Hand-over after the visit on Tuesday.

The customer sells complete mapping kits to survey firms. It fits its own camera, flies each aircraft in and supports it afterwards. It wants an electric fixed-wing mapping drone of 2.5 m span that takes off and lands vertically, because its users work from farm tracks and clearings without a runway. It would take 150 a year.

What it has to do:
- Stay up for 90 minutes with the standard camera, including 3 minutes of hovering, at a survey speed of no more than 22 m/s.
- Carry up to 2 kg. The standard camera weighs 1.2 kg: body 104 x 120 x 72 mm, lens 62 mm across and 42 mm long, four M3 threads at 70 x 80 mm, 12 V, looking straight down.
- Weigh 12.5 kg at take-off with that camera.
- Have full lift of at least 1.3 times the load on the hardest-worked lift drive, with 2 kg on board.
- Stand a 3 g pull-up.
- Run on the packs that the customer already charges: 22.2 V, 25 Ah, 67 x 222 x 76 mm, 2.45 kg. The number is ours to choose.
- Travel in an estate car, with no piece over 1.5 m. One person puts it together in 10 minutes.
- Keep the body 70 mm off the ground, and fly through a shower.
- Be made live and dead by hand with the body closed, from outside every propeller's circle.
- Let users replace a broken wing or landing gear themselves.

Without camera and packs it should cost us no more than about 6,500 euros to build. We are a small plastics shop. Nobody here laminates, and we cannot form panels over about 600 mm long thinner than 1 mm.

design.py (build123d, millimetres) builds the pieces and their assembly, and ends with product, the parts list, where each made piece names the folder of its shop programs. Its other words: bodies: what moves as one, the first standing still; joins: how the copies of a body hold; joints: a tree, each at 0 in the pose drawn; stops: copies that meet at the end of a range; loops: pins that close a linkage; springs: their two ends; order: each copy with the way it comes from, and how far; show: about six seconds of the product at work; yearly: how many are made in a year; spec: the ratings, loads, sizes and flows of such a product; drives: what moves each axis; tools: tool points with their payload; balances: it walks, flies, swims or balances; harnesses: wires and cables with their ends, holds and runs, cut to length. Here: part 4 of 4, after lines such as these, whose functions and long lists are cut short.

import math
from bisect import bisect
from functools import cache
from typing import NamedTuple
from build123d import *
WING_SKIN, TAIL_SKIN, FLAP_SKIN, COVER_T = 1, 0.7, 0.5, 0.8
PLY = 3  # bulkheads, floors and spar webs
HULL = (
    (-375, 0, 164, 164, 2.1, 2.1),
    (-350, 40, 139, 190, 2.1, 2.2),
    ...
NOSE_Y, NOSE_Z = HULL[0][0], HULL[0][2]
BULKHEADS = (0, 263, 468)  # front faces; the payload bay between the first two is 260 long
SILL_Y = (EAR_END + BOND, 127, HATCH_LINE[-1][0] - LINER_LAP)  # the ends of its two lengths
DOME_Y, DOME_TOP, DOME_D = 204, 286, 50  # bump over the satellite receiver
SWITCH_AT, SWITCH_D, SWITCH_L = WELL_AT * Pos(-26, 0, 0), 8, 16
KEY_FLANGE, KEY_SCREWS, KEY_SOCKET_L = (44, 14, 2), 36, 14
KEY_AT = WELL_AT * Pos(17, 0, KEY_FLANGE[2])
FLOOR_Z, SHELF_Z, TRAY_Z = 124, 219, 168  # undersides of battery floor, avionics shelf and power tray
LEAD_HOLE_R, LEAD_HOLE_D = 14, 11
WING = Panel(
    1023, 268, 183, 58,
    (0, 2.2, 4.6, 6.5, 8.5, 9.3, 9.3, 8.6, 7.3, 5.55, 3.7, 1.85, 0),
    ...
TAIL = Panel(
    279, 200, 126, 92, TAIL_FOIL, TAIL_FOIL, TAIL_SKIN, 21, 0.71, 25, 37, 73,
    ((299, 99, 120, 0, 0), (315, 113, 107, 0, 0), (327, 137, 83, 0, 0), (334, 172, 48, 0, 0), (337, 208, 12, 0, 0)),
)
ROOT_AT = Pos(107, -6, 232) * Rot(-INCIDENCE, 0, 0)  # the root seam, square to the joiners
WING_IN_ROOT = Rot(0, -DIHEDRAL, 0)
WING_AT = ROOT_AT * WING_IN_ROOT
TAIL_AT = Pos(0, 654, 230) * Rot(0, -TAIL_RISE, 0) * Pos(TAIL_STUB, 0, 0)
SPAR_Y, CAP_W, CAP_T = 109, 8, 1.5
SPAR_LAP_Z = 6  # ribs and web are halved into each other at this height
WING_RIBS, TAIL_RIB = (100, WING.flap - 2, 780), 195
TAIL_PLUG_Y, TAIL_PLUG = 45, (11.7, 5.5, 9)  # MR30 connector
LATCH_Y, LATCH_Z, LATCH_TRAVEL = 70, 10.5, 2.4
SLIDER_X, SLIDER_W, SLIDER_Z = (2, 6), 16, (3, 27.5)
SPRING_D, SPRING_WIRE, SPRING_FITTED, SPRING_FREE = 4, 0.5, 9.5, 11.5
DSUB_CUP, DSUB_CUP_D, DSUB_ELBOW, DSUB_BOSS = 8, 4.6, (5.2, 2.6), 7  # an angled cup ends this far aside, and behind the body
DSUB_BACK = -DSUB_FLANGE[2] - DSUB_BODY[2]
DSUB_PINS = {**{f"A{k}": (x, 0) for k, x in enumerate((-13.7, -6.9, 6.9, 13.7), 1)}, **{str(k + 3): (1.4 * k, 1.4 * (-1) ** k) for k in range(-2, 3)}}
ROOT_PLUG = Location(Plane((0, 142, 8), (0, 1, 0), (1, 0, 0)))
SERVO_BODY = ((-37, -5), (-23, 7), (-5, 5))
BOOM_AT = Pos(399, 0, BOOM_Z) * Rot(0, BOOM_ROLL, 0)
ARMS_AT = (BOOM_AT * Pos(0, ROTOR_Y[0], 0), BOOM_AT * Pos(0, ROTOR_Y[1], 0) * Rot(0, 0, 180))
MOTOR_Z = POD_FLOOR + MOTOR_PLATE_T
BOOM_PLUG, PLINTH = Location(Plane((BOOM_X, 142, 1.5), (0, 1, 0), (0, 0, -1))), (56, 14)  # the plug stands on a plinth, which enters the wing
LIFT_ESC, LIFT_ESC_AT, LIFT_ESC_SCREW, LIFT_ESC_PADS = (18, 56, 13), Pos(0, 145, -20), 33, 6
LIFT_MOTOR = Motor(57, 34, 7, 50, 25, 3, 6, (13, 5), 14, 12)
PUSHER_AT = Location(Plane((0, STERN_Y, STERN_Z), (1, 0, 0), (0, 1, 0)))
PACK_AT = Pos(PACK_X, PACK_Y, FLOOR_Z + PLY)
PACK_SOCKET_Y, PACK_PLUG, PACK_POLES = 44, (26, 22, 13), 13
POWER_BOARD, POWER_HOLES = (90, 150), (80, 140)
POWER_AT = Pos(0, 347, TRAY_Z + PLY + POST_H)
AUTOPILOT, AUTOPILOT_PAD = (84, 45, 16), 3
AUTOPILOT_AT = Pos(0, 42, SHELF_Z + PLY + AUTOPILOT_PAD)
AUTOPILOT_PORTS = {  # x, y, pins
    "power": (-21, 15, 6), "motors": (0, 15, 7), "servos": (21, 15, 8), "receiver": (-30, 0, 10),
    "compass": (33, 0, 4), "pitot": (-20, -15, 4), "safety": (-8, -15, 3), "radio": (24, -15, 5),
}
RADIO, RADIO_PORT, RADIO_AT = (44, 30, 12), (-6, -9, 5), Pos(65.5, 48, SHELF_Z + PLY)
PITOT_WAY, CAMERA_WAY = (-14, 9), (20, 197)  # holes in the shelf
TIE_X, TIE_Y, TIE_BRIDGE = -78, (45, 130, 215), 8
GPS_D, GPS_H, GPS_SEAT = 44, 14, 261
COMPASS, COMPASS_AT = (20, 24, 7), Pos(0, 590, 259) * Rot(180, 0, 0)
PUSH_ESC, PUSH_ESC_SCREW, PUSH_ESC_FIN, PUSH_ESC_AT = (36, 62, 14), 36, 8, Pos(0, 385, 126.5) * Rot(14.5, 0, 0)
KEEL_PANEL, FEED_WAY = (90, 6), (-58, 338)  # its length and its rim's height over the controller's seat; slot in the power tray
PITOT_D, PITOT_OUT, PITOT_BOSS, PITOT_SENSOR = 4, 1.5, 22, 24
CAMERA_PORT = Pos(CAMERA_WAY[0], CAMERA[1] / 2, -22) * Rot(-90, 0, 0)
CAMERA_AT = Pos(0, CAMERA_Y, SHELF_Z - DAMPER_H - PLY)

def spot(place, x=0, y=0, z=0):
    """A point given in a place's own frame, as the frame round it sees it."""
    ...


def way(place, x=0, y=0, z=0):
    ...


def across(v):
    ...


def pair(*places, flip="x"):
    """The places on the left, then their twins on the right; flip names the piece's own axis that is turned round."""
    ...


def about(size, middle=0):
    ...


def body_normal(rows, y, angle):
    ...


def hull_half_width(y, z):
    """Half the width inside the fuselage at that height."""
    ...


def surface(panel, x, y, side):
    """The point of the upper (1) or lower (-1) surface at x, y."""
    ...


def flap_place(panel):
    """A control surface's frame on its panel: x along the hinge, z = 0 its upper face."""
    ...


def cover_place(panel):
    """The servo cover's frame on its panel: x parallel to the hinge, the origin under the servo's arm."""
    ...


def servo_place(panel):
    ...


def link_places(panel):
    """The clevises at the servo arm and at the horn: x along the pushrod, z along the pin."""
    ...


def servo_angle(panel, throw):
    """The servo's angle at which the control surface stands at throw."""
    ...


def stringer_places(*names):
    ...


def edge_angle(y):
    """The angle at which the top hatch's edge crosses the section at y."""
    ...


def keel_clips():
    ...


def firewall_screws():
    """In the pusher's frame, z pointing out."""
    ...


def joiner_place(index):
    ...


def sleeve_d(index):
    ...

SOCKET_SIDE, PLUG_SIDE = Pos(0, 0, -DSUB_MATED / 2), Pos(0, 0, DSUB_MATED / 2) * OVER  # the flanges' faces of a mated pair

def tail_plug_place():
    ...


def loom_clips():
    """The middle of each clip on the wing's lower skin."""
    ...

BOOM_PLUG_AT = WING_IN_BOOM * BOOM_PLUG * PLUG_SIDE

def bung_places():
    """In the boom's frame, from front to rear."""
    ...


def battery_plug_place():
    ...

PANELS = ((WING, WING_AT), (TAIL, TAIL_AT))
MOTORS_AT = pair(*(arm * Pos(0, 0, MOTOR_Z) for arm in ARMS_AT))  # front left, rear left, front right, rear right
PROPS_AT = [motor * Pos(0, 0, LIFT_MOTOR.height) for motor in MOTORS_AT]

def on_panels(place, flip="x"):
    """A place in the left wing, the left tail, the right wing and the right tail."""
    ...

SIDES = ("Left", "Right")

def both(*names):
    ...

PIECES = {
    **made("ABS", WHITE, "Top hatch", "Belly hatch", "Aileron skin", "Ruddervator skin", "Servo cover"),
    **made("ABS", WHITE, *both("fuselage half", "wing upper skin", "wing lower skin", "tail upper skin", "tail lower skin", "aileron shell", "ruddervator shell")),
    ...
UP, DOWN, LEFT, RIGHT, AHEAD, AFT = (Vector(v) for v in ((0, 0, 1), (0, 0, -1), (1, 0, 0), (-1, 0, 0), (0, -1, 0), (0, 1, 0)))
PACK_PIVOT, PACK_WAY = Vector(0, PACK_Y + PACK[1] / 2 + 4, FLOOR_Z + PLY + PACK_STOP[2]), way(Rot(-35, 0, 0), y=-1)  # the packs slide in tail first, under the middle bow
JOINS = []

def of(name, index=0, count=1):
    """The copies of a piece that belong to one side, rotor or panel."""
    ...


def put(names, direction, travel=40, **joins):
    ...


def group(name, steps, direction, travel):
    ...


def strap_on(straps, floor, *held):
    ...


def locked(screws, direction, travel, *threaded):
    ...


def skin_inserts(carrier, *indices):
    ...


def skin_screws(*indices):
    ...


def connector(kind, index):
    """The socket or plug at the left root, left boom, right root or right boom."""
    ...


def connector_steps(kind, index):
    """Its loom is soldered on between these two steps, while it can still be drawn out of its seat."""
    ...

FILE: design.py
def motor_copies(name, index=0):
    return [*of(f"{name} base", index), *of(f"{name} stator", index), *of(f"{name} bearing", index, 2), *of(f"{name} bell", index)]


def fuselage_steps():
    front, middle, rear = (f"{name} bulkhead-1" for name in ("Front", "Middle", "Rear"))
    frames = ["Nose frame-1", front, middle, rear, "Battery floor-1", "Avionics shelf-1", "Power tray-1"]
    halves = [f"{name}-1" for name in both("fuselage half")]
    fairings = [f"{name}-1" for name in both("root fairing")]
    sills = [[f"{side} {end} sill-1" for end in ("front", "rear")] for side in SIDES]
    straps = ["Front keel strap-1", "Controller panel-1", "Rear keel strap-1", "Crown strap-1"]
    sill_out = body_normal(HULL, SILL_Y[1], edge_angle(SILL_Y[1]))
    return [
        {"put": [front]},
        put(["Battery floor-1"], AHEAD, glue=[front]),
        put(["Stop nut-1"], DOWN, 10, press=["Battery floor-1"]),
        put(["Nose frame-1"], AHEAD, 70, glue=["Battery floor-1"]),
        put(["Middle hatch bow-1"], UP, glue=[front]),
        put(["Avionics shelf-1", "Front belly bow-1"], AFT, glue=[front]),
        put([middle], AFT, glue=["Avionics shelf-1"]),
        put(["Rear belly bow-1"], DOWN, glue=[middle]),
        put(["Power tray-1"], AFT, glue=[middle]),
        put([rear], AFT, glue=["Power tray-1"]),
        put(["Rear hatch bow-1"], UP, glue=[rear]),
        put(["Receiver plate-1"], AHEAD, 10, glue=[middle]),
        put(["Cross bow-1"], UP, glue=[middle]),
        put(of("Board post", 0, 4), UP, 120, glue=["Power tray-1"]),
        put(of("Board post", 1, 4), UP, 70, glue=["Avionics shelf-1"]),
        put(of("Camera damper", 0, 4), DOWN, 150),
        put(of("Damper screw", 0, 4), UP, 70),
        *skin_inserts("Nose frame-1", 0, 1, 12, 13),
        *skin_inserts("Middle hatch bow-1", 2, 3),
        *skin_inserts("Cross bow-1", 4, 5),
        *skin_inserts("Rear hatch bow-1", 6, 7),
        *skin_inserts("Front belly bow-1", 8, 9),
        *skin_inserts("Rear belly bow-1", 10, 11),
        *(put([name], out) for names, out in zip(sills, (sill_out, across(sill_out))) for name in names),
        put(halves[:1], LEFT, 120, glue=[*frames, *sills[0]]),
        put(["Tail cone-1"], RIGHT, 60, glue=halves[:1]),
        put(["Switch well-1"], RIGHT, 160, glue=halves[:1]),
        put(["Safety switch-1"], LEFT),
        put(["Switch nut-1"], RIGHT, 160),
        put(straps, RIGHT, 160, glue=halves[:1]),
        put(halves[1:], RIGHT, 120, glue=[*frames, *sills[1], *straps, halves[0], "Tail cone-1"]),
        *(put([f"{side} hatch seal-1"], out, glue=names) for side, names, out in zip(SIDES, sills, (sill_out, across(sill_out)))),
        put(["Tail support-1"], DOWN),
        put(of("Tail support screw", 0, 2), LEFT, 15),
        *(put([fairings[s]], out, 60, glue=[halves[s]]) for s, out in enumerate((LEFT, RIGHT))),
        put(["Main centre sleeve-1", "Rear centre sleeve-1"], LEFT, 230, glue=fairings),
        *(
            step
            for s, out in enumerate((LEFT, RIGHT))
            for step in (
                put(of("Latch insert", s), out, 15, press=[fairings[s]]),
                locked(of("Latch pin", s), out, 15, *of("Latch insert", s)),
                put(of("Tail insert", s), way(pair(TAIL_AT)[s], z=1), 15, press=["Tail cone-1"]),
            )
        ),
    ]


def equipment_steps():
    pusher = [{"put": ["Firewall-1"]}, put(motor_copies("Pusher motor"), AFT), locked(of("Pusher motor screw", 0, 4), AHEAD, 40, "Pusher motor base-1")]
    return [
        {"put": ["Power board-1"], "turn": {"at": spot(POWER_AT, -POWER_BOARD[0] / 2), "axis": AHEAD, "angle": 60}, "path": [UP * 5, LEFT * 30, UP * 120]},  # on edge between the sills
        put(["Signal board-1"], UP, 120),
        put(of("Board screw", 0, 8), UP, 120),
        *connector_steps("Socket", 0),
        *connector_steps("Socket", 2),
        *(put(of("Tail socket", s), way(pair(TAIL_AT, flip="y")[s], x=1), 20, glue=["Tail cone-1"]) for s in (0, 1)),  # leads first, through the stub
        put(["Arming socket-1"], LEFT),
        put(of("Arming socket screw", 0, 2), LEFT),
        put(["Pusher controller-1"], way(PUSH_ESC_AT, z=-1)),
        *group("pusher", pusher, AFT, 40),
        *(locked(of("Firewall screw", k), way(PUSHER_AT * p, z=1), 10, "Firewall-1") for k, p in enumerate(firewall_screws())),
        put(of("Heat sink screw", 0, 2), way(PUSH_ESC_AT, z=-1), 15),
        {**put(["Compass-1"], DOWN, glue=["Crown strap-1"]), "path": [AHEAD * 106, UP * 60]},
        {**put(["Radio-1"], UP, glue=["Avionics shelf-1"]), "path": [UP * 3, RIGHT * 60, UP * 80]},  # double-sided tape, here and on compass, autopilot and receiver
        put(["Autopilot pad-1"], UP, 80, glue=["Avionics shelf-1"]),
        {"put": ["Battery stop-1"], "turn": {"at": PACK_PIVOT, "axis": RIGHT, "angle": 25}, "path": [PACK_WAY * 200]},
        put(["Stop screw-1"], UP, 160),
        {**put(["Battery divider-1"], UP, glue=["Battery stop-1"]), "path": [UP * 5, AHEAD * 30, UP * 160]},
        put(["Autopilot-1"], UP, 80, glue=["Autopilot pad-1"]),
        put(["Satellite receiver-1"], UP, glue=["Receiver plate-1"]),
        *group("nose", [{"put": ["Nose cap-1"]}, put(["Pitot probe-1"], AFT, 110, glue=["Nose cap-1"])], AHEAD, 40),
        *skin_screws(12, 13),
        *group("camera", [{"put": ["Camera-1"]}, put(["Camera plate-1"], UP), put(of("Camera screw", 0, 4), UP)], DOWN, 150),
        put(of("Damper screw", 1, 4), DOWN, 150),
    ]


FLAPS = [(f"{side.lower()} {kind.lower()}", side, kind, s) for s, side in enumerate(SIDES) for kind in ("Aileron", "Ruddervator")]


def flap_copies(index):
    name, _, kind, s = FLAPS[index]
    return [f"{name.capitalize()} shell-1", *of(f"{kind} skin", s), *of("Control horn", index)]


def pushrod_copies(index):
    _, _, kind, s = FLAPS[index]
    return [*of(f"{kind} pushrod", s), *of("Clevis", index, 2), *of("Clevis screw", index, 2)]


def servo_steps(index):
    below = way(on_panels(cover_place)[index], z=-1)
    return [put([*of("Servo case", index), *of("Servo output", index)], below), put(of("Servo screw", index, 2), below, 20)]


def flap_steps(index, upper_skin):
    name, _, kind, s = FLAPS[index]
    shell, top, horn = flap_copies(index)
    rod, front, rear, *pins = pushrod_copies(index)
    flap, link, below = on_panels(flap_place)[index], on_panels(lambda p: link_places(p)[0], "y")[index], way(on_panels(cover_place)[index], z=-1)
    return [
        *group(name, [{"put": [shell]}, put([top], way(flap, z=1), glue=[shell]), put([horn], way(flap, z=-1), glue=[shell, top])], way(on_panels(lambda p: Location())[index], y=1), 80),
        put(of(f"{kind} hinge", s), way(flap, z=1), 20, glue=[upper_skin, top]),
        put(of("Servo cover", index), below, 20),
        put(of("Cover screw", index, 4), below, 20),
        *group(f"{name} pushrod", [{"put": [rod]}, locked([front], way(link, x=-1), 15, rod), locked([rear], way(link, x=1), 15, rod)], below, 20),
        *(locked([pin], way(link, z=1), 12, clevis) for pin, clevis in zip(pins, (front, rear))),
    ]


def wing_steps(s):
    lower, upper, root, boom, frame, end = (f"{SIDES[s]} {name}-1" for name in ("wing lower skin", "wing upper skin", "root rib", "boom rib", "wing servo frame", "wing tip"))
    above, inboard = way(pair(WING_AT)[s], z=1), (RIGHT, LEFT)[s]
    ribs = [of(f"{name} wing rib", s)[0] for name in ("Inner", "Middle", "Outer")]
    web, caps, rod = of("Spar web", s), of("Spar cap", s, 2), of("Wing nose rod", s)
    stringers = [*of("Long stringer", s), *of("Short stringer", s, 2)]
    (plug, plug_screws), (socket, socket_screws) = connector_steps("Plug", 2 * s), connector_steps("Socket", 2 * s + 1)
    return [
        {"put": [lower]},
        put([caps[0], *rod, *of("Root stringer", s, 2), *of("Loom clip", s, 3)], above, glue=[lower]),
        put(web, above, glue=caps[:1]),
        put([root, *ribs, boom], above, glue=[lower, *web]),
        put(caps[1:], above, glue=[*web, root, boom]),
        put([frame, end, *of("Wing hinge spar", s)], above, glue=[lower]),
        *(put([name], way(pair(WING_AT * place, flip="z")[s], y=-1), glue=[ribs[0], boom]) for name, place in zip(stringers, stringer_places("Long", "Short"))),
        put(of("Main wing sleeve", s), inboard, 320, glue=[root, ribs[0], boom]),  # bonded with a joiner in it, as its jig
        put(of("Main sleeve stop", s), -inboard, 15, glue=of("Main wing sleeve", s)),
        *servo_steps(2 * s),
        plug, socket, plug_screws, socket_screws,
        put([upper], above, glue=[lower, root, boom, end, caps[1], *ribs, *rod, *stringers, *of("Wing hinge spar", s)]),
        put(of("Latch spring", s), way(ROOT_AT, z=1)),
        put(of("Latch slider", s), way(ROOT_AT, z=1)),
        put(of("Keeper pin", s), inboard, 15, glue=[root]),
        *flap_steps(2 * s, upper),
    ]


def tail_steps(s):
    lower, upper, root, frame = (f"{SIDES[s]} tail {name}-1" for name in ("lower skin", "upper skin", "root rib", "servo frame"))
    above, inboard = way(pair(TAIL_AT)[s], z=1), way(pair(TAIL_AT, flip="y")[s], x=-1)
    inside = [root, frame, *of("Tail rib", s), *of("Tail hinge spar", s), *of("Tail tip", s), *of("Tail nose rod", s)]
    return [
        {"put": [lower]},
        *(put([name], above, glue=[lower]) for name in inside),
        put(of("Tail rod", s), inboard, 220, glue=[root, *of("Tail rib", s)]),
        put([*of("Tail pin", s), *of("Tail plug", s)], inboard, glue=[root]),
        *servo_steps(2 * s + 1),
        put([upper], above, glue=[lower, *inside]),
        *flap_steps(2 * s + 1, upper),
    ]


def boom_steps(s):
    pipe, saddle, up = f"{SIDES[s]} boom tube-1", f"{SIDES[s]} boom saddle-1", way(pair(BOOM_AT)[s], z=1)
    bungs = of("Lead bung", s, 6)
    steps = [
        {"put": [saddle]},
        put(of("Leg insert", s, 4), -up, 15, press=[saddle]),
        put([pipe], AHEAD, 480, glue=[saddle]),
        *(put([name], out, 340, glue=[pipe]) for names, out in ((bungs[2::-1], AHEAD), (bungs[3:], AFT)) for name in names),
        put([*of("Front boom post", s), *of("Rear boom post", s)], way(pair(WING_AT)[s], z=-1), 55, glue=[saddle]),
    ]
    for k, out in ((2 * s, AHEAD), (2 * s + 1, AFT)):
        steps += [
            put(of("Motor pod", k), out, 50, glue=[pipe]),
            put(of("Pod dowel", k), -up, 15, glue=of("Motor pod", k)),
            put(of("Controller frame", k), -up, 20, glue=[pipe]),
            put(of("Motor plate", k), up, glue=of("Motor pod", k)),
            put(motor_copies("Lift motor", k), up),
            locked(of("Lift motor screw", k, 4), -up, 40, *of("Lift motor base", k)),
            put(of("Lift controller", k), -up),  # a draw wire takes its leads through the bungs to the plug's slot
        ]
    return [
        *steps,
        *connector_steps("Plug", 2 * s + 1),
        put(of("Controller screw", s, 4), -up),
        *group(f"{SIDES[s].lower()} leg", [{"put": of("Leg", s)}, put(of("Leg spar", s), up, 150, glue=of("Leg", s))], -up, 40),
        *(locked(of("Leg screw", k), -up, 15, *of("Leg insert", k)) for k in range(4 * s, 4 * s + 4)),
    ]


ROTORS = ("front left rotor", "rear left rotor", "front right rotor", "rear right rotor")
PROPELLERS = ("Clockwise propeller-1", "Anticlockwise propeller-1", "Anticlockwise propeller-2", "Clockwise propeller-2")


def field_steps():
    """Wings, tails and booms go on, then the propellers; the aircraft stays dead until it is closed and the arming key goes in."""
    # The screws of hatches, tails, booms and camera have a nylon locking patch
    steps = [put(["Main joiner-1", "Rear joiner-1"], LEFT, 530)]
    for s, side in enumerate(name.lower() for name in SIDES):
        above = way(pair(WING_AT)[s], z=1)
        steps += [
            {"group": f"{side} wing", "steps": wing_steps(s)},
            put([f"@{side} wing"], (LEFT, RIGHT)[s], 320),
            *group(f"{side} tail", tail_steps(s), way(pair(TAIL_AT, flip="y")[s], x=1), 50),
            put(of("Tail screw", s), way(pair(TAIL_AT)[s], z=1), 15),
            *group(f"{side} boom", boom_steps(s), -above, 50),
            put([*of("Front boom screw", s), *of("Rear boom screw", s)], above, 50),
        ]
        JOINS.append([*of("Latch slider", s), *of("Latch pin", s), "snap"])
    for k, place in enumerate(PROPS_AT):
        steps += [put(names, way(place, z=1), 20) for names in ([PROPELLERS[k]], of("Propeller plate", k))]
        steps.append(locked(of("Propeller screw", k, 2), way(place, z=1), 20, *of("Lift motor bell", k)))
    steps += [put([f"Pusher {name}-1"], AFT) for name in ("propeller", "washer", "nut")]
    return steps + [
        *({"put": of("Battery", s), "turn": {"at": PACK_PIVOT, "axis": RIGHT, "angle": 25}, "path": [PACK_WAY * 260]} for s in (0, 1)),
        strap_on(of("Battery strap", 0, 2), "Battery floor-1", *of("Battery", 0, 2)),
        *({**put(of("Battery plug", s), AFT, press=of("Battery", s)), "path": [AFT * 11, UP * 80]} for s in (0, 1)),  # held by its sprung contacts
        put(["Belly hatch-1"], DOWN),
        *skin_screws(*range(8, 12)),
        put(["Top hatch-1"], UP, 120),
        *skin_screws(*range(8)),
        put(["Arming key-1"], LEFT, press=["Arming socket-1"]),  # held by its sprung contacts
    ]


ORDER = [*fuselage_steps(), *equipment_steps(), *field_steps()]


# ================================================================ motion

BODIES, JOINTS, LOOPS, DRIVES, STOPS, SPRINGS = {"airframe": []}, [], [], [], [], []
SERVO_RATED, SERVO_STALL, SERVO_SPEED = 0.2, 0.59, 430  # N m, N m, degrees a second


def hinge(name, members, place, axis, on="airframe", **more):
    BODIES[name] = members
    JOINTS.append({"name": name, "type": "hinge", "on": on, "moves": name, "at": place.position, "axis": way(place, *axis), **more})


for k, name in enumerate(ROTORS):
    hinge(name, [*of("Lift motor bell", k), PROPELLERS[k], *of("Propeller plate", k), *of("Propeller screw", k, 2)], MOTORS_AT[k], (0, 0, -1 if PROPELLERS[k].startswith("Clock") else 1))
    DRIVES.append({"joint": name, "by": [*of("Lift motor stator", k), *of("Lift motor bell", k)], "rated": 0.75, "peak": 1.4, "speed": 9000 * 6})

hinge("pusher", [f"Pusher {name}-1" for name in ("motor bell", "propeller", "washer", "nut")], PUSHER_AT, (0, 0, 1))
DRIVES.append({"joint": "pusher", "by": ["Pusher motor stator-1", "Pusher motor bell-1"], "rated": 1.2, "peak": 2.4, "speed": 9000 * 6})

for k, (name, side, kind, s) in enumerate(FLAPS):  # a positive angle raises the trailing edge
    panel = PANELS[k % 2][0]
    arm_end, horn_end = (on_panels(lambda p: link_places(p)[end])[k] for end in (0, 1))
    hinge(name, flap_copies(k), on_panels(flap_place)[k], (1, 0, 0), range=[-panel.throw, panel.throw], flexes=of(f"{kind} hinge", s)[0])
    hinge(f"{name} servo", of("Servo output", k), on_panels(servo_place)[k], (1, 0, 0), range=[round(servo_angle(panel, a), 1) for a in (-panel.throw, panel.throw)])
    hinge(f"{name} pushrod", pushrod_copies(k), arm_end, (0, 0, 1), on=f"{name} servo")
    LOOPS.append({"between": [f"{name} pushrod", name], "at": horn_end.position, "axis": way(horn_end, z=1)})
    DRIVES.append({"joint": f"{name} servo", "by": [*of("Servo case", k), *of("Servo output", k)], "rated": SERVO_RATED, "peak": SERVO_STALL, "speed": SERVO_SPEED})

for s, side in enumerate(SIDES):
    name, seat = f"{side.lower()} latch", pair(ROOT_AT * Pos(sum(SLIDER_X) / 2, LATCH_Y, SLIDER_Z[0]))[s]
    BODIES[name] = of("Latch slider", s)
    JOINTS.append({"name": name, "type": "slide", "on": "airframe", "moves": name, "at": seat.position, "axis": way(seat, z=-1), "range": [0, LATCH_TRAVEL]})
    STOPS += [{"joint": name, "at": at, "between": [*BODIES[name], other]} for at, other in ((0, *of("Keeper pin", s)), (LATCH_TRAVEL, f"{side} root rib-1"))]
    SPRINGS.append({"copy": of("Latch spring", s)[0], "from": ["airframe", spot(seat, z=-SPRING_FITTED)], "to": [name, seat.position]})


def steer(roll=0.0, pitch=0.0, yaw=0.0):
    """The servos' angles for shares of full roll, pitch and yaw."""
    shares = (roll, pitch + yaw, -roll, pitch - yaw)
    return {f"{FLAPS[k][0]} servo": int(servo_angle(PANELS[k % 2][0], share * PANELS[k % 2][0].throw)) for k, share in enumerate(shares)}


SHOW = [
    {"move": dict.fromkeys(ROTORS, 1080), "seconds": 1.2, "steady": True},
    {"move": {**dict.fromkeys(ROTORS, 1800), "pusher": 720, **steer(pitch=1)}, "seconds": 1, "steady": True},
    {"move": {"pusher": 1620, **steer(roll=1, yaw=-1)}, "seconds": 1, "steady": True},
    {"move": {"pusher": 2520, **steer(roll=-1, yaw=1)}, "seconds": 1, "steady": True},
    {"move": {**dict.fromkeys(ROTORS, 2520), "pusher": 3240, **steer()}, "seconds": 1, "steady": True},
    {"move": dict.fromkeys(ROTORS, 3240), "seconds": 0.8, "steady": True},
]


# ================================================================ wiring

# Rails
#   VBUS       44.4 V, 50.4 V full, from two 6S packs in series through the arming key, each with its own slow 80 A fuse;
#              53 A in hover, 73 A in transition, 165 A for a second or two with all five drives at full thrust
#   FEED_FL, FEED_RL, FEED_FR, FEED_RR   one for each rotor: 30 A fuse, XT60, AWG12 silicone (38 A) and its own 40 A contacts;
#              13 A in hover, 31 A at full thrust, 38 A at peak torque
#   FEED_PUSH  40 A fuse, XT60 (60 A for seconds) and AWG12 silicone; 20 A in a climb, 41 A at full thrust, 58 A while it spins up
#   +7V4_WING  5 A converter on the power board, for both aileron servos (2.5 A each, stalled)
#   +7V4_TAIL  5 A converter, for both ruddervator servos
#   +5V        5 A converter and 2 A fuse, for the autopilot and through it radio, receiver, compass and pitot (1 A)
#   +12V       5 A converter and 1.5 A fuse, for the camera (0.8 A)
# Loads
#   lift motors    a 60 V 60 A controller at each end of a boom, through the root, wing and boom looms; throttles from the autopilot's motor port
#   pusher motor   the 60 V 115 A controller in the keel, through the pusher feed, throttle and phases
#   servos         the autopilot's servo port, through the root and wing looms, or the tail lead and the tail loom
#   camera         trigger and shutter signal on the servo port, through the camera lead
#   radio, receiver, compass, pitot and safety switch   each on its own port of the autopilot, through its own lead
# Stop: the safety switch in the left side's well, or a radio command, takes all five throttles away;
# pulling the arming key beside it breaks the link between the packs, and with it every rail.

BUS_VOLTS, ROTOR_AMPS, PUSHER_AMPS, SERVO_AMPS = 44.4, 13, 20, 1  # without end: in hover, in a climb, and moving under load

# Nets of each socket, from pin 1.
DRIVE_FEEDS = {"J2": "FEED_FL", "J3": "FEED_RL", "J4": "FEED_FR", "J5": "FEED_RR", "J7": "FEED_PUSH"}
FEED = ("+7V4_WING", "+7V4_TAIL", "+5V", "+12V", "CURRENT", "GND", "GND", "GND", "GND", "VOLTAGE")
POWER_PINS = {"J1": ("PACK_PLUS", "GND"), "J6": FEED, **{ref: ("GND", net) for ref, net in DRIVE_FEEDS.items()}}
ROTOR_CONTACTS = {"front": ("A1", "A2"), "rear": ("A4", "A3")}  # minus and plus in each D-sub
SIGNAL_PINS = {
    "J1": FEED,
    "J2": ("+5V", "+5V", "CURRENT", "VOLTAGE", "GND", "GND"),
    "J3": ("GND", "AP_ROTOR_FR", "AP_ROTOR_RR", "AP_PUSHER", "AP_ROTOR_RL", "AP_ROTOR_FL", "GND"),
    "J4": ("GND", "AP_AILERON_R", "AP_TAIL_R", "AP_SHUTTER", "AP_TRIGGER", "AP_TAIL_L", "AP_AILERON_L", "GND"),
    **{ref: ("+7V4_WING", "GND", f"AILERON_{side}", f"ROTOR_F{side}", f"ROTOR_R{side}") for ref, side in (("J5", "L"), ("J6", "R"))},
    **{ref: ("GND", "+7V4_TAIL", f"TAIL_{side}") for ref, side in (("J7", "L"), ("J8", "R"))},
    "J9": ("PUSHER", "GND"),
    "J10": ("+12V", "GND", "TRIGGER", "SHUTTER"),
}

HARNESSES = []
CAN = ("+5V", "CAN_H", "CAN_L", "GND")
PHASES = (("U", "yellow"), ("V", "blue"), ("W", "orange"))


def moved(item, place, s, key=None):
    """A harness that is laid out on the left in a place's frame, as it lies in the aircraft on side s."""
    if isinstance(item, dict):
        return {name: moved(value, place, s, name) for name, value in item.items()}
    if isinstance(item, list):
        return [moved(value, place, s) for value in item]
    if isinstance(item, (tuple, Vector)):
        vector = (way if key in ("out", "row", "along") else spot)(place, *item)
        return [round(c, 3) for c in (across(vector) if s else vector)]
    return item


def harness(name, after, ends, runs, wires, holds=None, place=Location(), s=0):
    HARNESSES.append(moved({"name": name, "after": after, "ends": ends, "holds": holds or {}, "runs": runs, "wires": wires}, place, s))


def wire(net, start, end, size, amps=0.02, colour=None):
    usual = "black" if net == "GND" else "red" if net.startswith(("+", "FEED")) else "white"
    return [net, start, end, f"AWG{size} {colour or usual} silicone", amps]


def straight(nets, size, amps):
    """Pin to pin, from end a to end b."""
    return [wire(net, f"a.{k}", f"b.{k}", size, amps if net.startswith(("+", "FEED", "GND")) else 0.02) for k, net in enumerate(nets, 1)]


def on_board(name, ref, **more):
    return {"board": f"{name} board-1", "ref": ref, **more}


def on_unit(copy, by, at, out, row=LEFT, **more):
    return {"on": copy, "by": by, "at": at, "out": out, "row": row, **more}


def in_port(copy, place, pins):
    return on_unit(copy, f"JST GH {pins}", place.position, way(place, z=1))


def autopilot_port(name):
    x, y, pins = AUTOPILOT_PORTS[name]
    return in_port("Autopilot-1", AUTOPILOT_AT * Pos(x, y, AUTOPILOT[2]), pins)


def on_cups(copy, place, angled=False):
    """Joints on a D-sub, soldered after threading."""
    mouth = lambda x, y: spot(place, x, -DSUB_ELBOW[0], DSUB_BACK - DSUB_ELBOW[1]) if angled else spot(place, x, y, DSUB_BACK - DSUB_CUP)
    pins = {pin: mouth(*at) for pin, at in DSUB_PINS.items()}
    return on_unit(copy, "solder", mouth(0, 0), way(place, y=-1) if angled else way(place, z=-1), way(place, x=1), pins=pins, fitted_in_place=True)


def rotor_feeds(s):
    """Each power wire of a side: its rotor, its pin at the power board, its net and its D-sub contact."""
    return [(rotor, pin + 1, POWER_PINS[f"J{2 + 2 * s + k}"][pin], contacts[pin]) for k, (rotor, contacts) in enumerate(ROTOR_CONTACTS.items()) for pin in (0, 1)]


def clipped(copy, place):
    return {"by": copy, "at": place.position, "along": way(place, x=1)}


def taped(copy, at, along=AFT):
    return {"by": "tape", "on": copy, "at": at, "along": along}


def taped_to_side(half, y, z, bundle, lean, hand=1):
    return taped(half, (hand * round(hull_half_width(y, z) - bundle / 2 - 1), y, z), lean)


def taped_to_bulkhead(index, x, z):
    """At a window's edge."""
    return taped(f"{('Front', 'Middle', 'Rear')[index]} bulkhead-1", (x, BULKHEADS[index] + PLY / 2, z))


def taped_to_sleeve(index, x, bundle):
    _, y, z = spot(ROOT_AT * joiner_place(index))
    return taped(f"{('Main', 'Rear')[index]} centre sleeve-1", (x, y, z + (sleeve_d(index) + bundle) / 2))


def battery_wiring():
    """Every wire runs beside its return, so that their fields cancel."""
    mouth = spot(PACK_AT * battery_plug_place(), y=PACK_PLUG[1])
    ends = {
        **{side.lower(): on_unit(*of("Battery", s), "XT90", (mouth, across(mouth))[s], AFT, drawn=of("Battery plug", s)[0], amps=110, mm2=10) for s, side in enumerate(SIDES)},
        "key": on_unit("Arming socket-1", "solder", spot(KEY_AT, z=-KEY_SOCKET_L), RIGHT, AFT, pitch=PACK_POLES),
        "board": on_board("Power", "J1", out=UP),
    }
    runs = [
        ["left", 115, (20, -32, 210), "y"],
        ["right", 49, "y"],
        ["key", 145, (34, -44, 106), (50, -24, 106), (76, -20, 118), "g1", 88, (72, -14, 204), "g2", 94, "y"],
        ["y", 77, (-74, 8, 204), "t0", 88, "t1", 88, "t2", 130, (-58, 262, 199), (-34, 278, 208), "board"],
    ]
    holds = {
        "g1": taped("Front bulkhead-1", (91, BULKHEADS[0] - 7, 165), DOWN),
        "g2": taped("Front bulkhead-1", (36, BULKHEADS[0] - 7, SHELF_Z - 2), LEFT),
        "y": {"at": (-52, -18, 206), "along": (-1, 0.7, 0)},
        **{f"t{k}": {"tie": "Avionics shelf-1", "at": (TIE_X, y, SHELF_Z - 6.5), "along": AFT} for k, y in enumerate(TIE_Y)},
    }
    circuit = (("PACK_PLUS", "left.1", "board.1", "red"), ("LINK_LEFT", "left.2", "key.1", "blue"), ("LINK_RIGHT", "right.1", "key.2", "blue"), ("GND", "right.2", "board.2", "black"))
    harness("Battery loom", "Arming socket-1", ends, runs, [wire(net, a, b, 8, 4 * ROTOR_AMPS + 1, colour) for net, a, b, colour in circuit], holds)


def fuselage_wiring(s):
    side, half = SIDES[s], f"{SIDES[s]} fuselage half-1"
    keyed = f"its lead reaches the {side.lower()} socket only"
    ends = {
        "root": on_cups(*connector("Socket", 2 * s), ROOT_AT * ROOT_PLUG * SOCKET_SIDE),
        "signals": on_board("Signal", f"J{5 + s}", keyed=keyed),
        **{rotor: on_board("Power", f"J{2 + 2 * s + k}", keyed="a label; the four rotor outlets are alike") for k, rotor in enumerate(ROTOR_CONTACTS)},
    }
    harness(
        f"{side} root loom", "Board screw-1", ends,
        [
            ["root", 67, (68, 136, 236), (56, 148, 241), "tape", 71, (52, 205, 240), "shelf", 105, (42, 265, 237), (38, 296, 236), "front"],
            ["shelf", 130, (44, 265, 240), (42, 306, 243), "rear"],
            ["root", 105, (74, 126, 245), (58, 110, 256), (40, 122, 262), "signals"],
        ],
        [
            *(wire(net, f"{rotor}.{pin}", f"root.{contact}", 12, ROTOR_AMPS) for rotor, pin, net, contact in rotor_feeds(s)),
            *(wire(net, f"signals.{k}", f"root.{k}", 22 if k < 3 else 26, SERVO_AMPS if k < 3 else 0.02) for k, net in enumerate(SIGNAL_PINS[f"J{5 + s}"], 1)),
        ],
        {"tape": taped_to_sleeve(1, 58, 11.5), "shelf": taped("Avionics shelf-1", (46, 236, SHELF_Z + PLY + 6))}, s=s,
    )
    socket = TAIL_AT * tail_plug_place()
    harness(
        f"{side} tail lead", of("Tail socket", s)[0],
        {"a": on_board("Signal", f"J{7 + s}", keyed=keyed, fitted_in_place=True), "b": on_unit(*of("Tail socket", s), "lead", spot(socket, z=-TAIL_PLUG[2]), way(socket, z=-1), AFT, pitch=3.5)},
        [["a", 125, (28, 166, 252), "g0", 100, (48, 310, 250), "g1", 85, "g2", 130, (36, 469, 228), "g3", 185, (14, 640, 234), (10, 686, 237), "b"]],
        straight(SIGNAL_PINS[f"J{7 + s}"], 22, SERVO_AMPS),
        {"g0": taped_to_bulkhead(1, 26, 248.8), **{f"g{k}": taped_to_side(half, y, z, 4, (-0.13, 1, 0)) for k, (y, z) in enumerate(((345, 238), (425, 234), (540, 226)), 1)}}, s=s,
    )


def panel_wiring(s):
    """Each servo's lead ends in a plug that is drawn out through its bay. The looms are clipped and taped to the lower skin, clear of the ribs' edges."""
    side, signals, servo_nets = SIDES[s], SIGNAL_PINS[f"J{5 + s}"], SIGNAL_PINS[f"J{7 + s}"]
    servo = lambda k, panel: on_unit(*of("Servo case", k), "lead", spot(servo_place(panel), SERVO_BODY[0][0], sum(SERVO_BODY[1]) / 2), way(servo_place(panel), x=-1), way(servo_place(panel), y=1), pitch=1.7)
    coupling = lambda bed, at, out, mate: on_unit(f"{side} {bed}-1", "Dupont 3", at, out, out.cross(UP), mates=f"{side} {mate}", keyed="a clip that fits one way, and locks the pair")
    bay, holds = cover_place(TAIL), [clipped(*clip) for clip in zip(of("Loom clip", s, 3), loom_clips())]
    holds += [taped(f"{side} wing lower skin-1", surface(WING, x, y, -1) + UP * (WING_SKIN + 2), LEFT) for x, y in ((350, 168), (455, 143))]
    wing_plug, tail_plug = (548, 141.5, 0.5), spot(bay, -7.5, -19, 12.8)
    ends = {
        "root": on_cups(*connector("Plug", 2 * s), WING_IN_ROOT.inverse() * ROOT_PLUG * PLUG_SIDE),
        "boom": on_cups(*connector("Socket", 2 * s + 1), BOOM_PLUG * SOCKET_SIDE, angled=True),
        "servo": coupling("wing lower skin", wing_plug, RIGHT, "aileron servo lead.a"),
    }
    harness(
        f"{side} wing loom", connector("Socket", 2 * s + 1)[0], ends,
        [["root", 48, "g1", 79, (100, 137, 6), "g2", 82, "g3", 70, (255, 136, 6), "boom"], ["g3", 150, (258, 160, 6), (293, 181, 4.5), "g4", 115, "g5", 85, (500, 141, 3), "servo"]],
        [
            *(wire(net, f"root.{contact}", f"boom.{contact}", 12, ROTOR_AMPS) for *_, net, contact in rotor_feeds(s)),
            *(wire(signals[k - 1], f"root.{k}", f"boom.{k}", 26) for k in (4, 5)),
            *(wire(signals[k - 1], f"root.{k}", f"servo.{pin}", 22, amps) for k, pin, amps in ((1, 2, SERVO_AMPS), (2, 1, SERVO_AMPS), (3, 3, 0.02))),
        ],
        {f"g{k}": hold for k, hold in enumerate(holds, 1)}, WING_AT, s,
    )
    harness(
        f"{side} aileron servo lead", connector("Socket", 2 * s + 1)[0], {"a": coupling("wing lower skin", wing_plug, LEFT, "wing loom.servo"), "b": servo(2 * s, WING)},
        [["a", 22, "b"]], straight((signals[1], signals[0], signals[2]), 24, SERVO_AMPS), place=WING_AT, s=s,
    )
    root = on_unit(*of("Tail plug", s), "lead", spot(tail_plug_place(), z=TAIL_PLUG[2]), LEFT, AFT, pitch=3.5)
    harness(
        f"{side} tail loom", of("Servo screw", 2 * s + 1, 2)[0], {"a": root, "b": coupling("tail servo frame", tail_plug, way(bay, y=-1), "ruddervator servo lead.a")},
        [["a", 80, (19, 41, 0), (26, 30, 0), (52, 28, 1), "b"]], straight(servo_nets, 24, SERVO_AMPS), place=TAIL_AT, s=s,
    )
    harness(
        f"{side} ruddervator servo lead", of("Servo screw", 2 * s + 1, 2)[0], {"a": coupling("tail servo frame", tail_plug, way(bay, y=1), "tail loom.b"), "b": servo(2 * s + 1, TAIL)},
        [["a", 65, spot(bay, -16, 4, 13.5), spot(bay, -38, -6, 14), spot(bay, -46, -8, 10), "b"]], straight(servo_nets, 24, SERVO_AMPS), place=TAIL_AT, s=s,
    )


def boom_wiring(s):
    """Each controller's own leads run along the tube to the plug; the bungs hold them near every joint."""
    side, pad_z, plug = SIDES[s], LIFT_ESC[2] + 2.4, connector("Plug", 2 * s + 1)[0]
    bungs = [{"by": name, "at": place.position, "along": AFT} for name, place in zip(of("Lead bung", s, 6), bung_places())]
    runs = (["plug", 105, (0, 118, -5), (-9.6, 66, 0), "near", 118, "far", 57, "b"], ["plug", 95, (0, 154, -5), (-9.6, 196, 0), "near", 55, "far", 51, "b"])
    for k, (name, (near, far, last)) in enumerate(zip(ROTOR_CONTACTS, (bungs[2::-1], bungs[3:]))):
        controller, motor, arm = of("Lift controller", 2 * s + k)[0], of("Lift motor base", 2 * s + k)[0], BOOM_AT.inverse() * ARMS_AT[k]
        pads = lambda by, sense, pitch: on_unit(controller, by, spot(arm * LIFT_ESC_AT, 0, sense * LIFT_ESC_PADS, pad_z), way(arm, y=sense), pitch=pitch)
        wires = [wire(net, f"plug.{contact}", f"b.{2 * pin - 1}", 12, ROTOR_AMPS) for rotor, pin, net, contact in rotor_feeds(s) if rotor == name]
        wires.append(wire(SIGNAL_PINS[f"J{5 + s}"][3 + k], f"plug.{4 + k}", "b.2", 26))
        harness(f"{side} {name} boom leads", controller, {"plug": on_cups(plug, BOOM_PLUG_AT), "b": pads("lead", 1, 3.5)}, [runs[k]], wires, {"near": near, "far": far}, BOOM_AT, s)
        harness(
            f"{side} {name} motor leads", controller, {"a": on_unit(motor, "lead", spot(arm, 0, LIFT_MOTOR.d / 2 - 4, MOTOR_Z + 3.6), way(arm, y=1), pitch=3.8), "b": pads("solder", -1, 5)},
            [["a", 79, "bung", 39, "b"]], [wire(net, f"a.{n}", f"b.{n}", 14, 16, colour) for n, (net, colour) in enumerate(PHASES, 1)], {"bung": last}, BOOM_AT, s,
        )

def equipment_wiring():
    front, rear = (spot(PUSH_ESC_AT, 0, y, 11) for y in about(PUSH_ESC[1]))
    forward, right_half = way(PUSH_ESC_AT, y=-1), "Right fuselage half-1"
    harness(
        "Pusher feed", "Pusher controller-1", {"a": on_board("Power", "J7", keyed="its lead reaches this socket only"), "b": on_unit("Pusher controller-1", "lead", front + RIGHT * 10, forward, pitch=6)},
        [{"via": ["a", 95, (-46, FEED_WAY[1], 226), (*FEED_WAY, 205), "g", 95, (-40, 322, 140), "b"], "cover": "twisted"}], straight(POWER_PINS["J7"], 12, PUSHER_AMPS),
        {"g": taped("Power tray-1", (FEED_WAY[0] - 4, FEED_WAY[1] - 6, TRAY_Z + PLY / 2), DOWN)},
    )
    harness(
        "Pusher throttle", "Pusher controller-1", {"a": on_board("Signal", "J9"), "b": on_unit("Pusher controller-1", "lead", front + LEFT * 12, forward, pitch=1.3)},
        [{"via": ["a", 130, (-16, 166, 251), "g1", 175, (0, 332, 232), (46, 345, 212), "g2", 80, (36, 330, 140), "b"], "cover": "twisted"}], straight(SIGNAL_PINS["J9"], 26, 0.02),
        {"g1": taped_to_bulkhead(1, -14, 229.7), "g2": taped("Power tray-1", (-FEED_WAY[0] - 7.3, FEED_WAY[1] + 6, TRAY_Z + PLY / 2), DOWN)},
    )
    eye = spot(PUSHER_AT, LEAD_HOLE_R)
    leads = {str(k + 1): eye + way(Rot(0, 120 * k, 0), x=2.7) for k in range(3)}
    harness(
        "Pusher phases", "@pusher", {"a": on_unit("Pusher motor base-1", "lead", eye, AHEAD, pins=leads), "b": on_unit("Pusher controller-1", "bullet", rear + UP, -forward, pitch=8, amps=80, mm2=6)},  # 5.5 mm gold bullets
        [["a", 291, (12, 820, 228), (6, 759, 220), "g1", 90, "g2", 95, (0, 470, 160), "b"]], [wire(net, f"a.{k}", f"b.{k}", 12, PUSHER_AMPS + 4, colour) for k, (net, colour) in enumerate(PHASES, 1)],
        {f"g{k}": clipped("Rear keel strap-1", place) for k, place in enumerate(keel_clips(), 1)},
    )
    harness(
        "Board feed", "Board screw-1", {"a": on_board("Power", "J6"), "b": on_board("Signal", "J1")}, [{"via": ["a", 110, (0, 330, 222), "g", 135, (0, 216, 243), (0, 170, 260), "b"], "cover": "ties"}],
        straight(FEED, 22, 2), {"g": taped_to_bulkhead(1, 0, 232)},
    )
    for name, ref in (("power", "J2"), ("motors", "J3"), ("servos", "J4")):
        runs = [["a", 75, (AUTOPILOT_PORTS[name][0], 86, 260), "b"]]
        harness(f"Autopilot {name} lead", "Autopilot-1", {"a": autopilot_port(name), "b": on_board("Signal", ref)}, runs, straight(SIGNAL_PINS[ref], 28, 0.5 if name == "power" else 0.05))
    radio = in_port("Radio-1", RADIO_AT * Pos(*RADIO_PORT[:2], RADIO[2]), RADIO_PORT[2])
    harness("Radio lead", "Autopilot-1", {"a": autopilot_port("radio"), "b": {**radio, "keyed": "a label; the lead works either way round"}}, [["a", 60, (40, 30, 258), "b"]], straight(("+5V", "TX>RX", "RX>TX", "STICKS", "GND"), 28, 0.4))
    receiver = on_unit("Satellite receiver-1", "lead", (-GPS_D / 2, DOME_Y, GPS_SEAT + PLY + 3), RIGHT, AFT, pitch=1)
    harness(
        "Receiver lead", "Satellite receiver-1", {"a": autopilot_port("receiver"), "b": receiver},
        [{"via": ["a", 60, (-32, 60, 260), "tape", 135, (-34, 150, 265), (-38, 190, 264), "b"], "cover": "braid"}],
        straight(("+5V", "TX>RX", "RX>TX", "SCL", "SDA", "PULSE", "EVENT", "+3V3", "BUZZER", "GND"), 28, 0.1),
        {"tape": taped_to_sleeve(0, -33, 5)},
    )
    compass = on_unit("Compass-1", "lead", spot(COMPASS_AT, 0, COMPASS[1] / 2, COMPASS[2] / 2), AHEAD, pitch=1.2)
    harness(
        "Compass lead", "Autopilot-1", {"a": {**autopilot_port("compass"), "keyed": "a label; both CAN ports are alike"}, "b": compass},
        [{"via": ["a", 60, (33, 60, 260), "g1", 100, (14, 128, 262), "g2", 100, "g3", 125, "g4", 120, "g5", 115, "b"], "cover": "twisted"}], straight(CAN, 28, 0.02),
        {"g1": taped_to_sleeve(0, 33, 3), "g2": taped_to_sleeve(1, 10, 3), "g3": taped_to_bulkhead(1, 12, 249.5), "g4": taped_to_side("Left fuselage half-1", 372, 244, 2, (-0.13, 1, 0)), "g5": taped_to_bulkhead(2, 14, 244.5)},
    )
    switch = on_unit("Safety switch-1", "lead", spot(SWITCH_AT, z=-SWITCH_L), RIGHT, AFT, pitch=1.2)
    harness(
        "Safety switch lead", "Autopilot-1", {"a": autopilot_port("safety"), "b": switch},
        [{"via": ["a", 150, (-8, 17, 254), (-8, PITOT_WAY[1], 222), "g1", 85, (-4, 2, 108), "g2", 105, (14, -98, 100), "b"], "cover": "twisted"}], straight(("+3V3", "SAFETY_LAMP", "SAFETY_SWITCH"), 28, 0.02),
        {"g1": taped("Front bulkhead-1", (-6, BULKHEADS[0] + PLY + 1.3, 131), DOWN), "g2": taped("Front keel strap-1", (0, -45, 84.3))},
    )
    probe = on_unit("Pitot probe-1", "JST GH 4", (0, NOSE_Y + PITOT_BOSS + PITOT_SENSOR, NOSE_Z), AFT)
    harness(
        "Pitot lead", "@nose", {"a": {**autopilot_port("pitot"), "keyed": "a label; both CAN ports are alike"}, "b": probe},
        [{"via": ["a", 150, (-20, 17, 254), (-20, PITOT_WAY[1], 220), (-50, 12, 180), "g0", 80, "g1", 145, "g2", 200, (-74.5, -242, 162), (-40, -266, 172), (14, -276, 176), "b"], "cover": "twisted"}],
        straight(CAN, 28, 0.04),
        {"g0": taped_to_bulkhead(0, -86.5, 165), **{f"g{k}": taped_to_side(right_half, y, 160, 2, (lean, -1, 0), -1) for k, (y, lean) in enumerate(((-75, 0.07), (-210, 0.17)), 1)}},
    )
    harness(
        "Camera lead", "@camera", {"a": on_board("Signal", "J10"), "b": in_port("Camera-1", CAMERA_AT * CAMERA_PORT, 4)},
        [["a", 150, (16, 168, 252), (*CAMERA_WAY, 221), (20, 184, 184), "b"]], straight(SIGNAL_PINS["J10"], 26, 0.8),
    )


for s in (0, 1):
    fuselage_wiring(s)
    panel_wiring(s)
    boom_wiring(s)
battery_wiring()
equipment_wiring()

FLIGHT_LOADS = [  # a rotor's full thrust, the pusher's, and one wing's lift at 3 g
    {"on": "Motor plate-1", "newtons": 55, "way": UP},
    {"on": "Firewall-1", "newtons": 60, "way": AHEAD},
    {"on": "Middle wing rib-1", "newtons": 190, "way": UP, "at": spot(WING_AT, WING_RIBS[1], SPAR_Y, SPAR_LAP_Z + 4)},
]

product = {
    "name": "Survey VTOL aircraft, 2.5 m span, V-tail",
    "yearly": 150,
    "pieces": PIECES,
    "bodies": BODIES,
    "joins": JOINS,
    "joints": JOINTS,
    "loops": LOOPS,
    "stops": STOPS,
    "springs": SPRINGS,
    "drives": DRIVES,
    "tools": [{"on": "Camera plate-1", "at": CAMERA_AT.position, "payload_kg": 2}],
    "balances": True,
    "harnesses": HARNESSES,
    "order": ORDER,
    "show": SHOW,
    "spec": {"size": [2500, None, None], "grams": 12500, "volts": BUS_VOLTS, "loads": FLIGHT_LOADS},
}
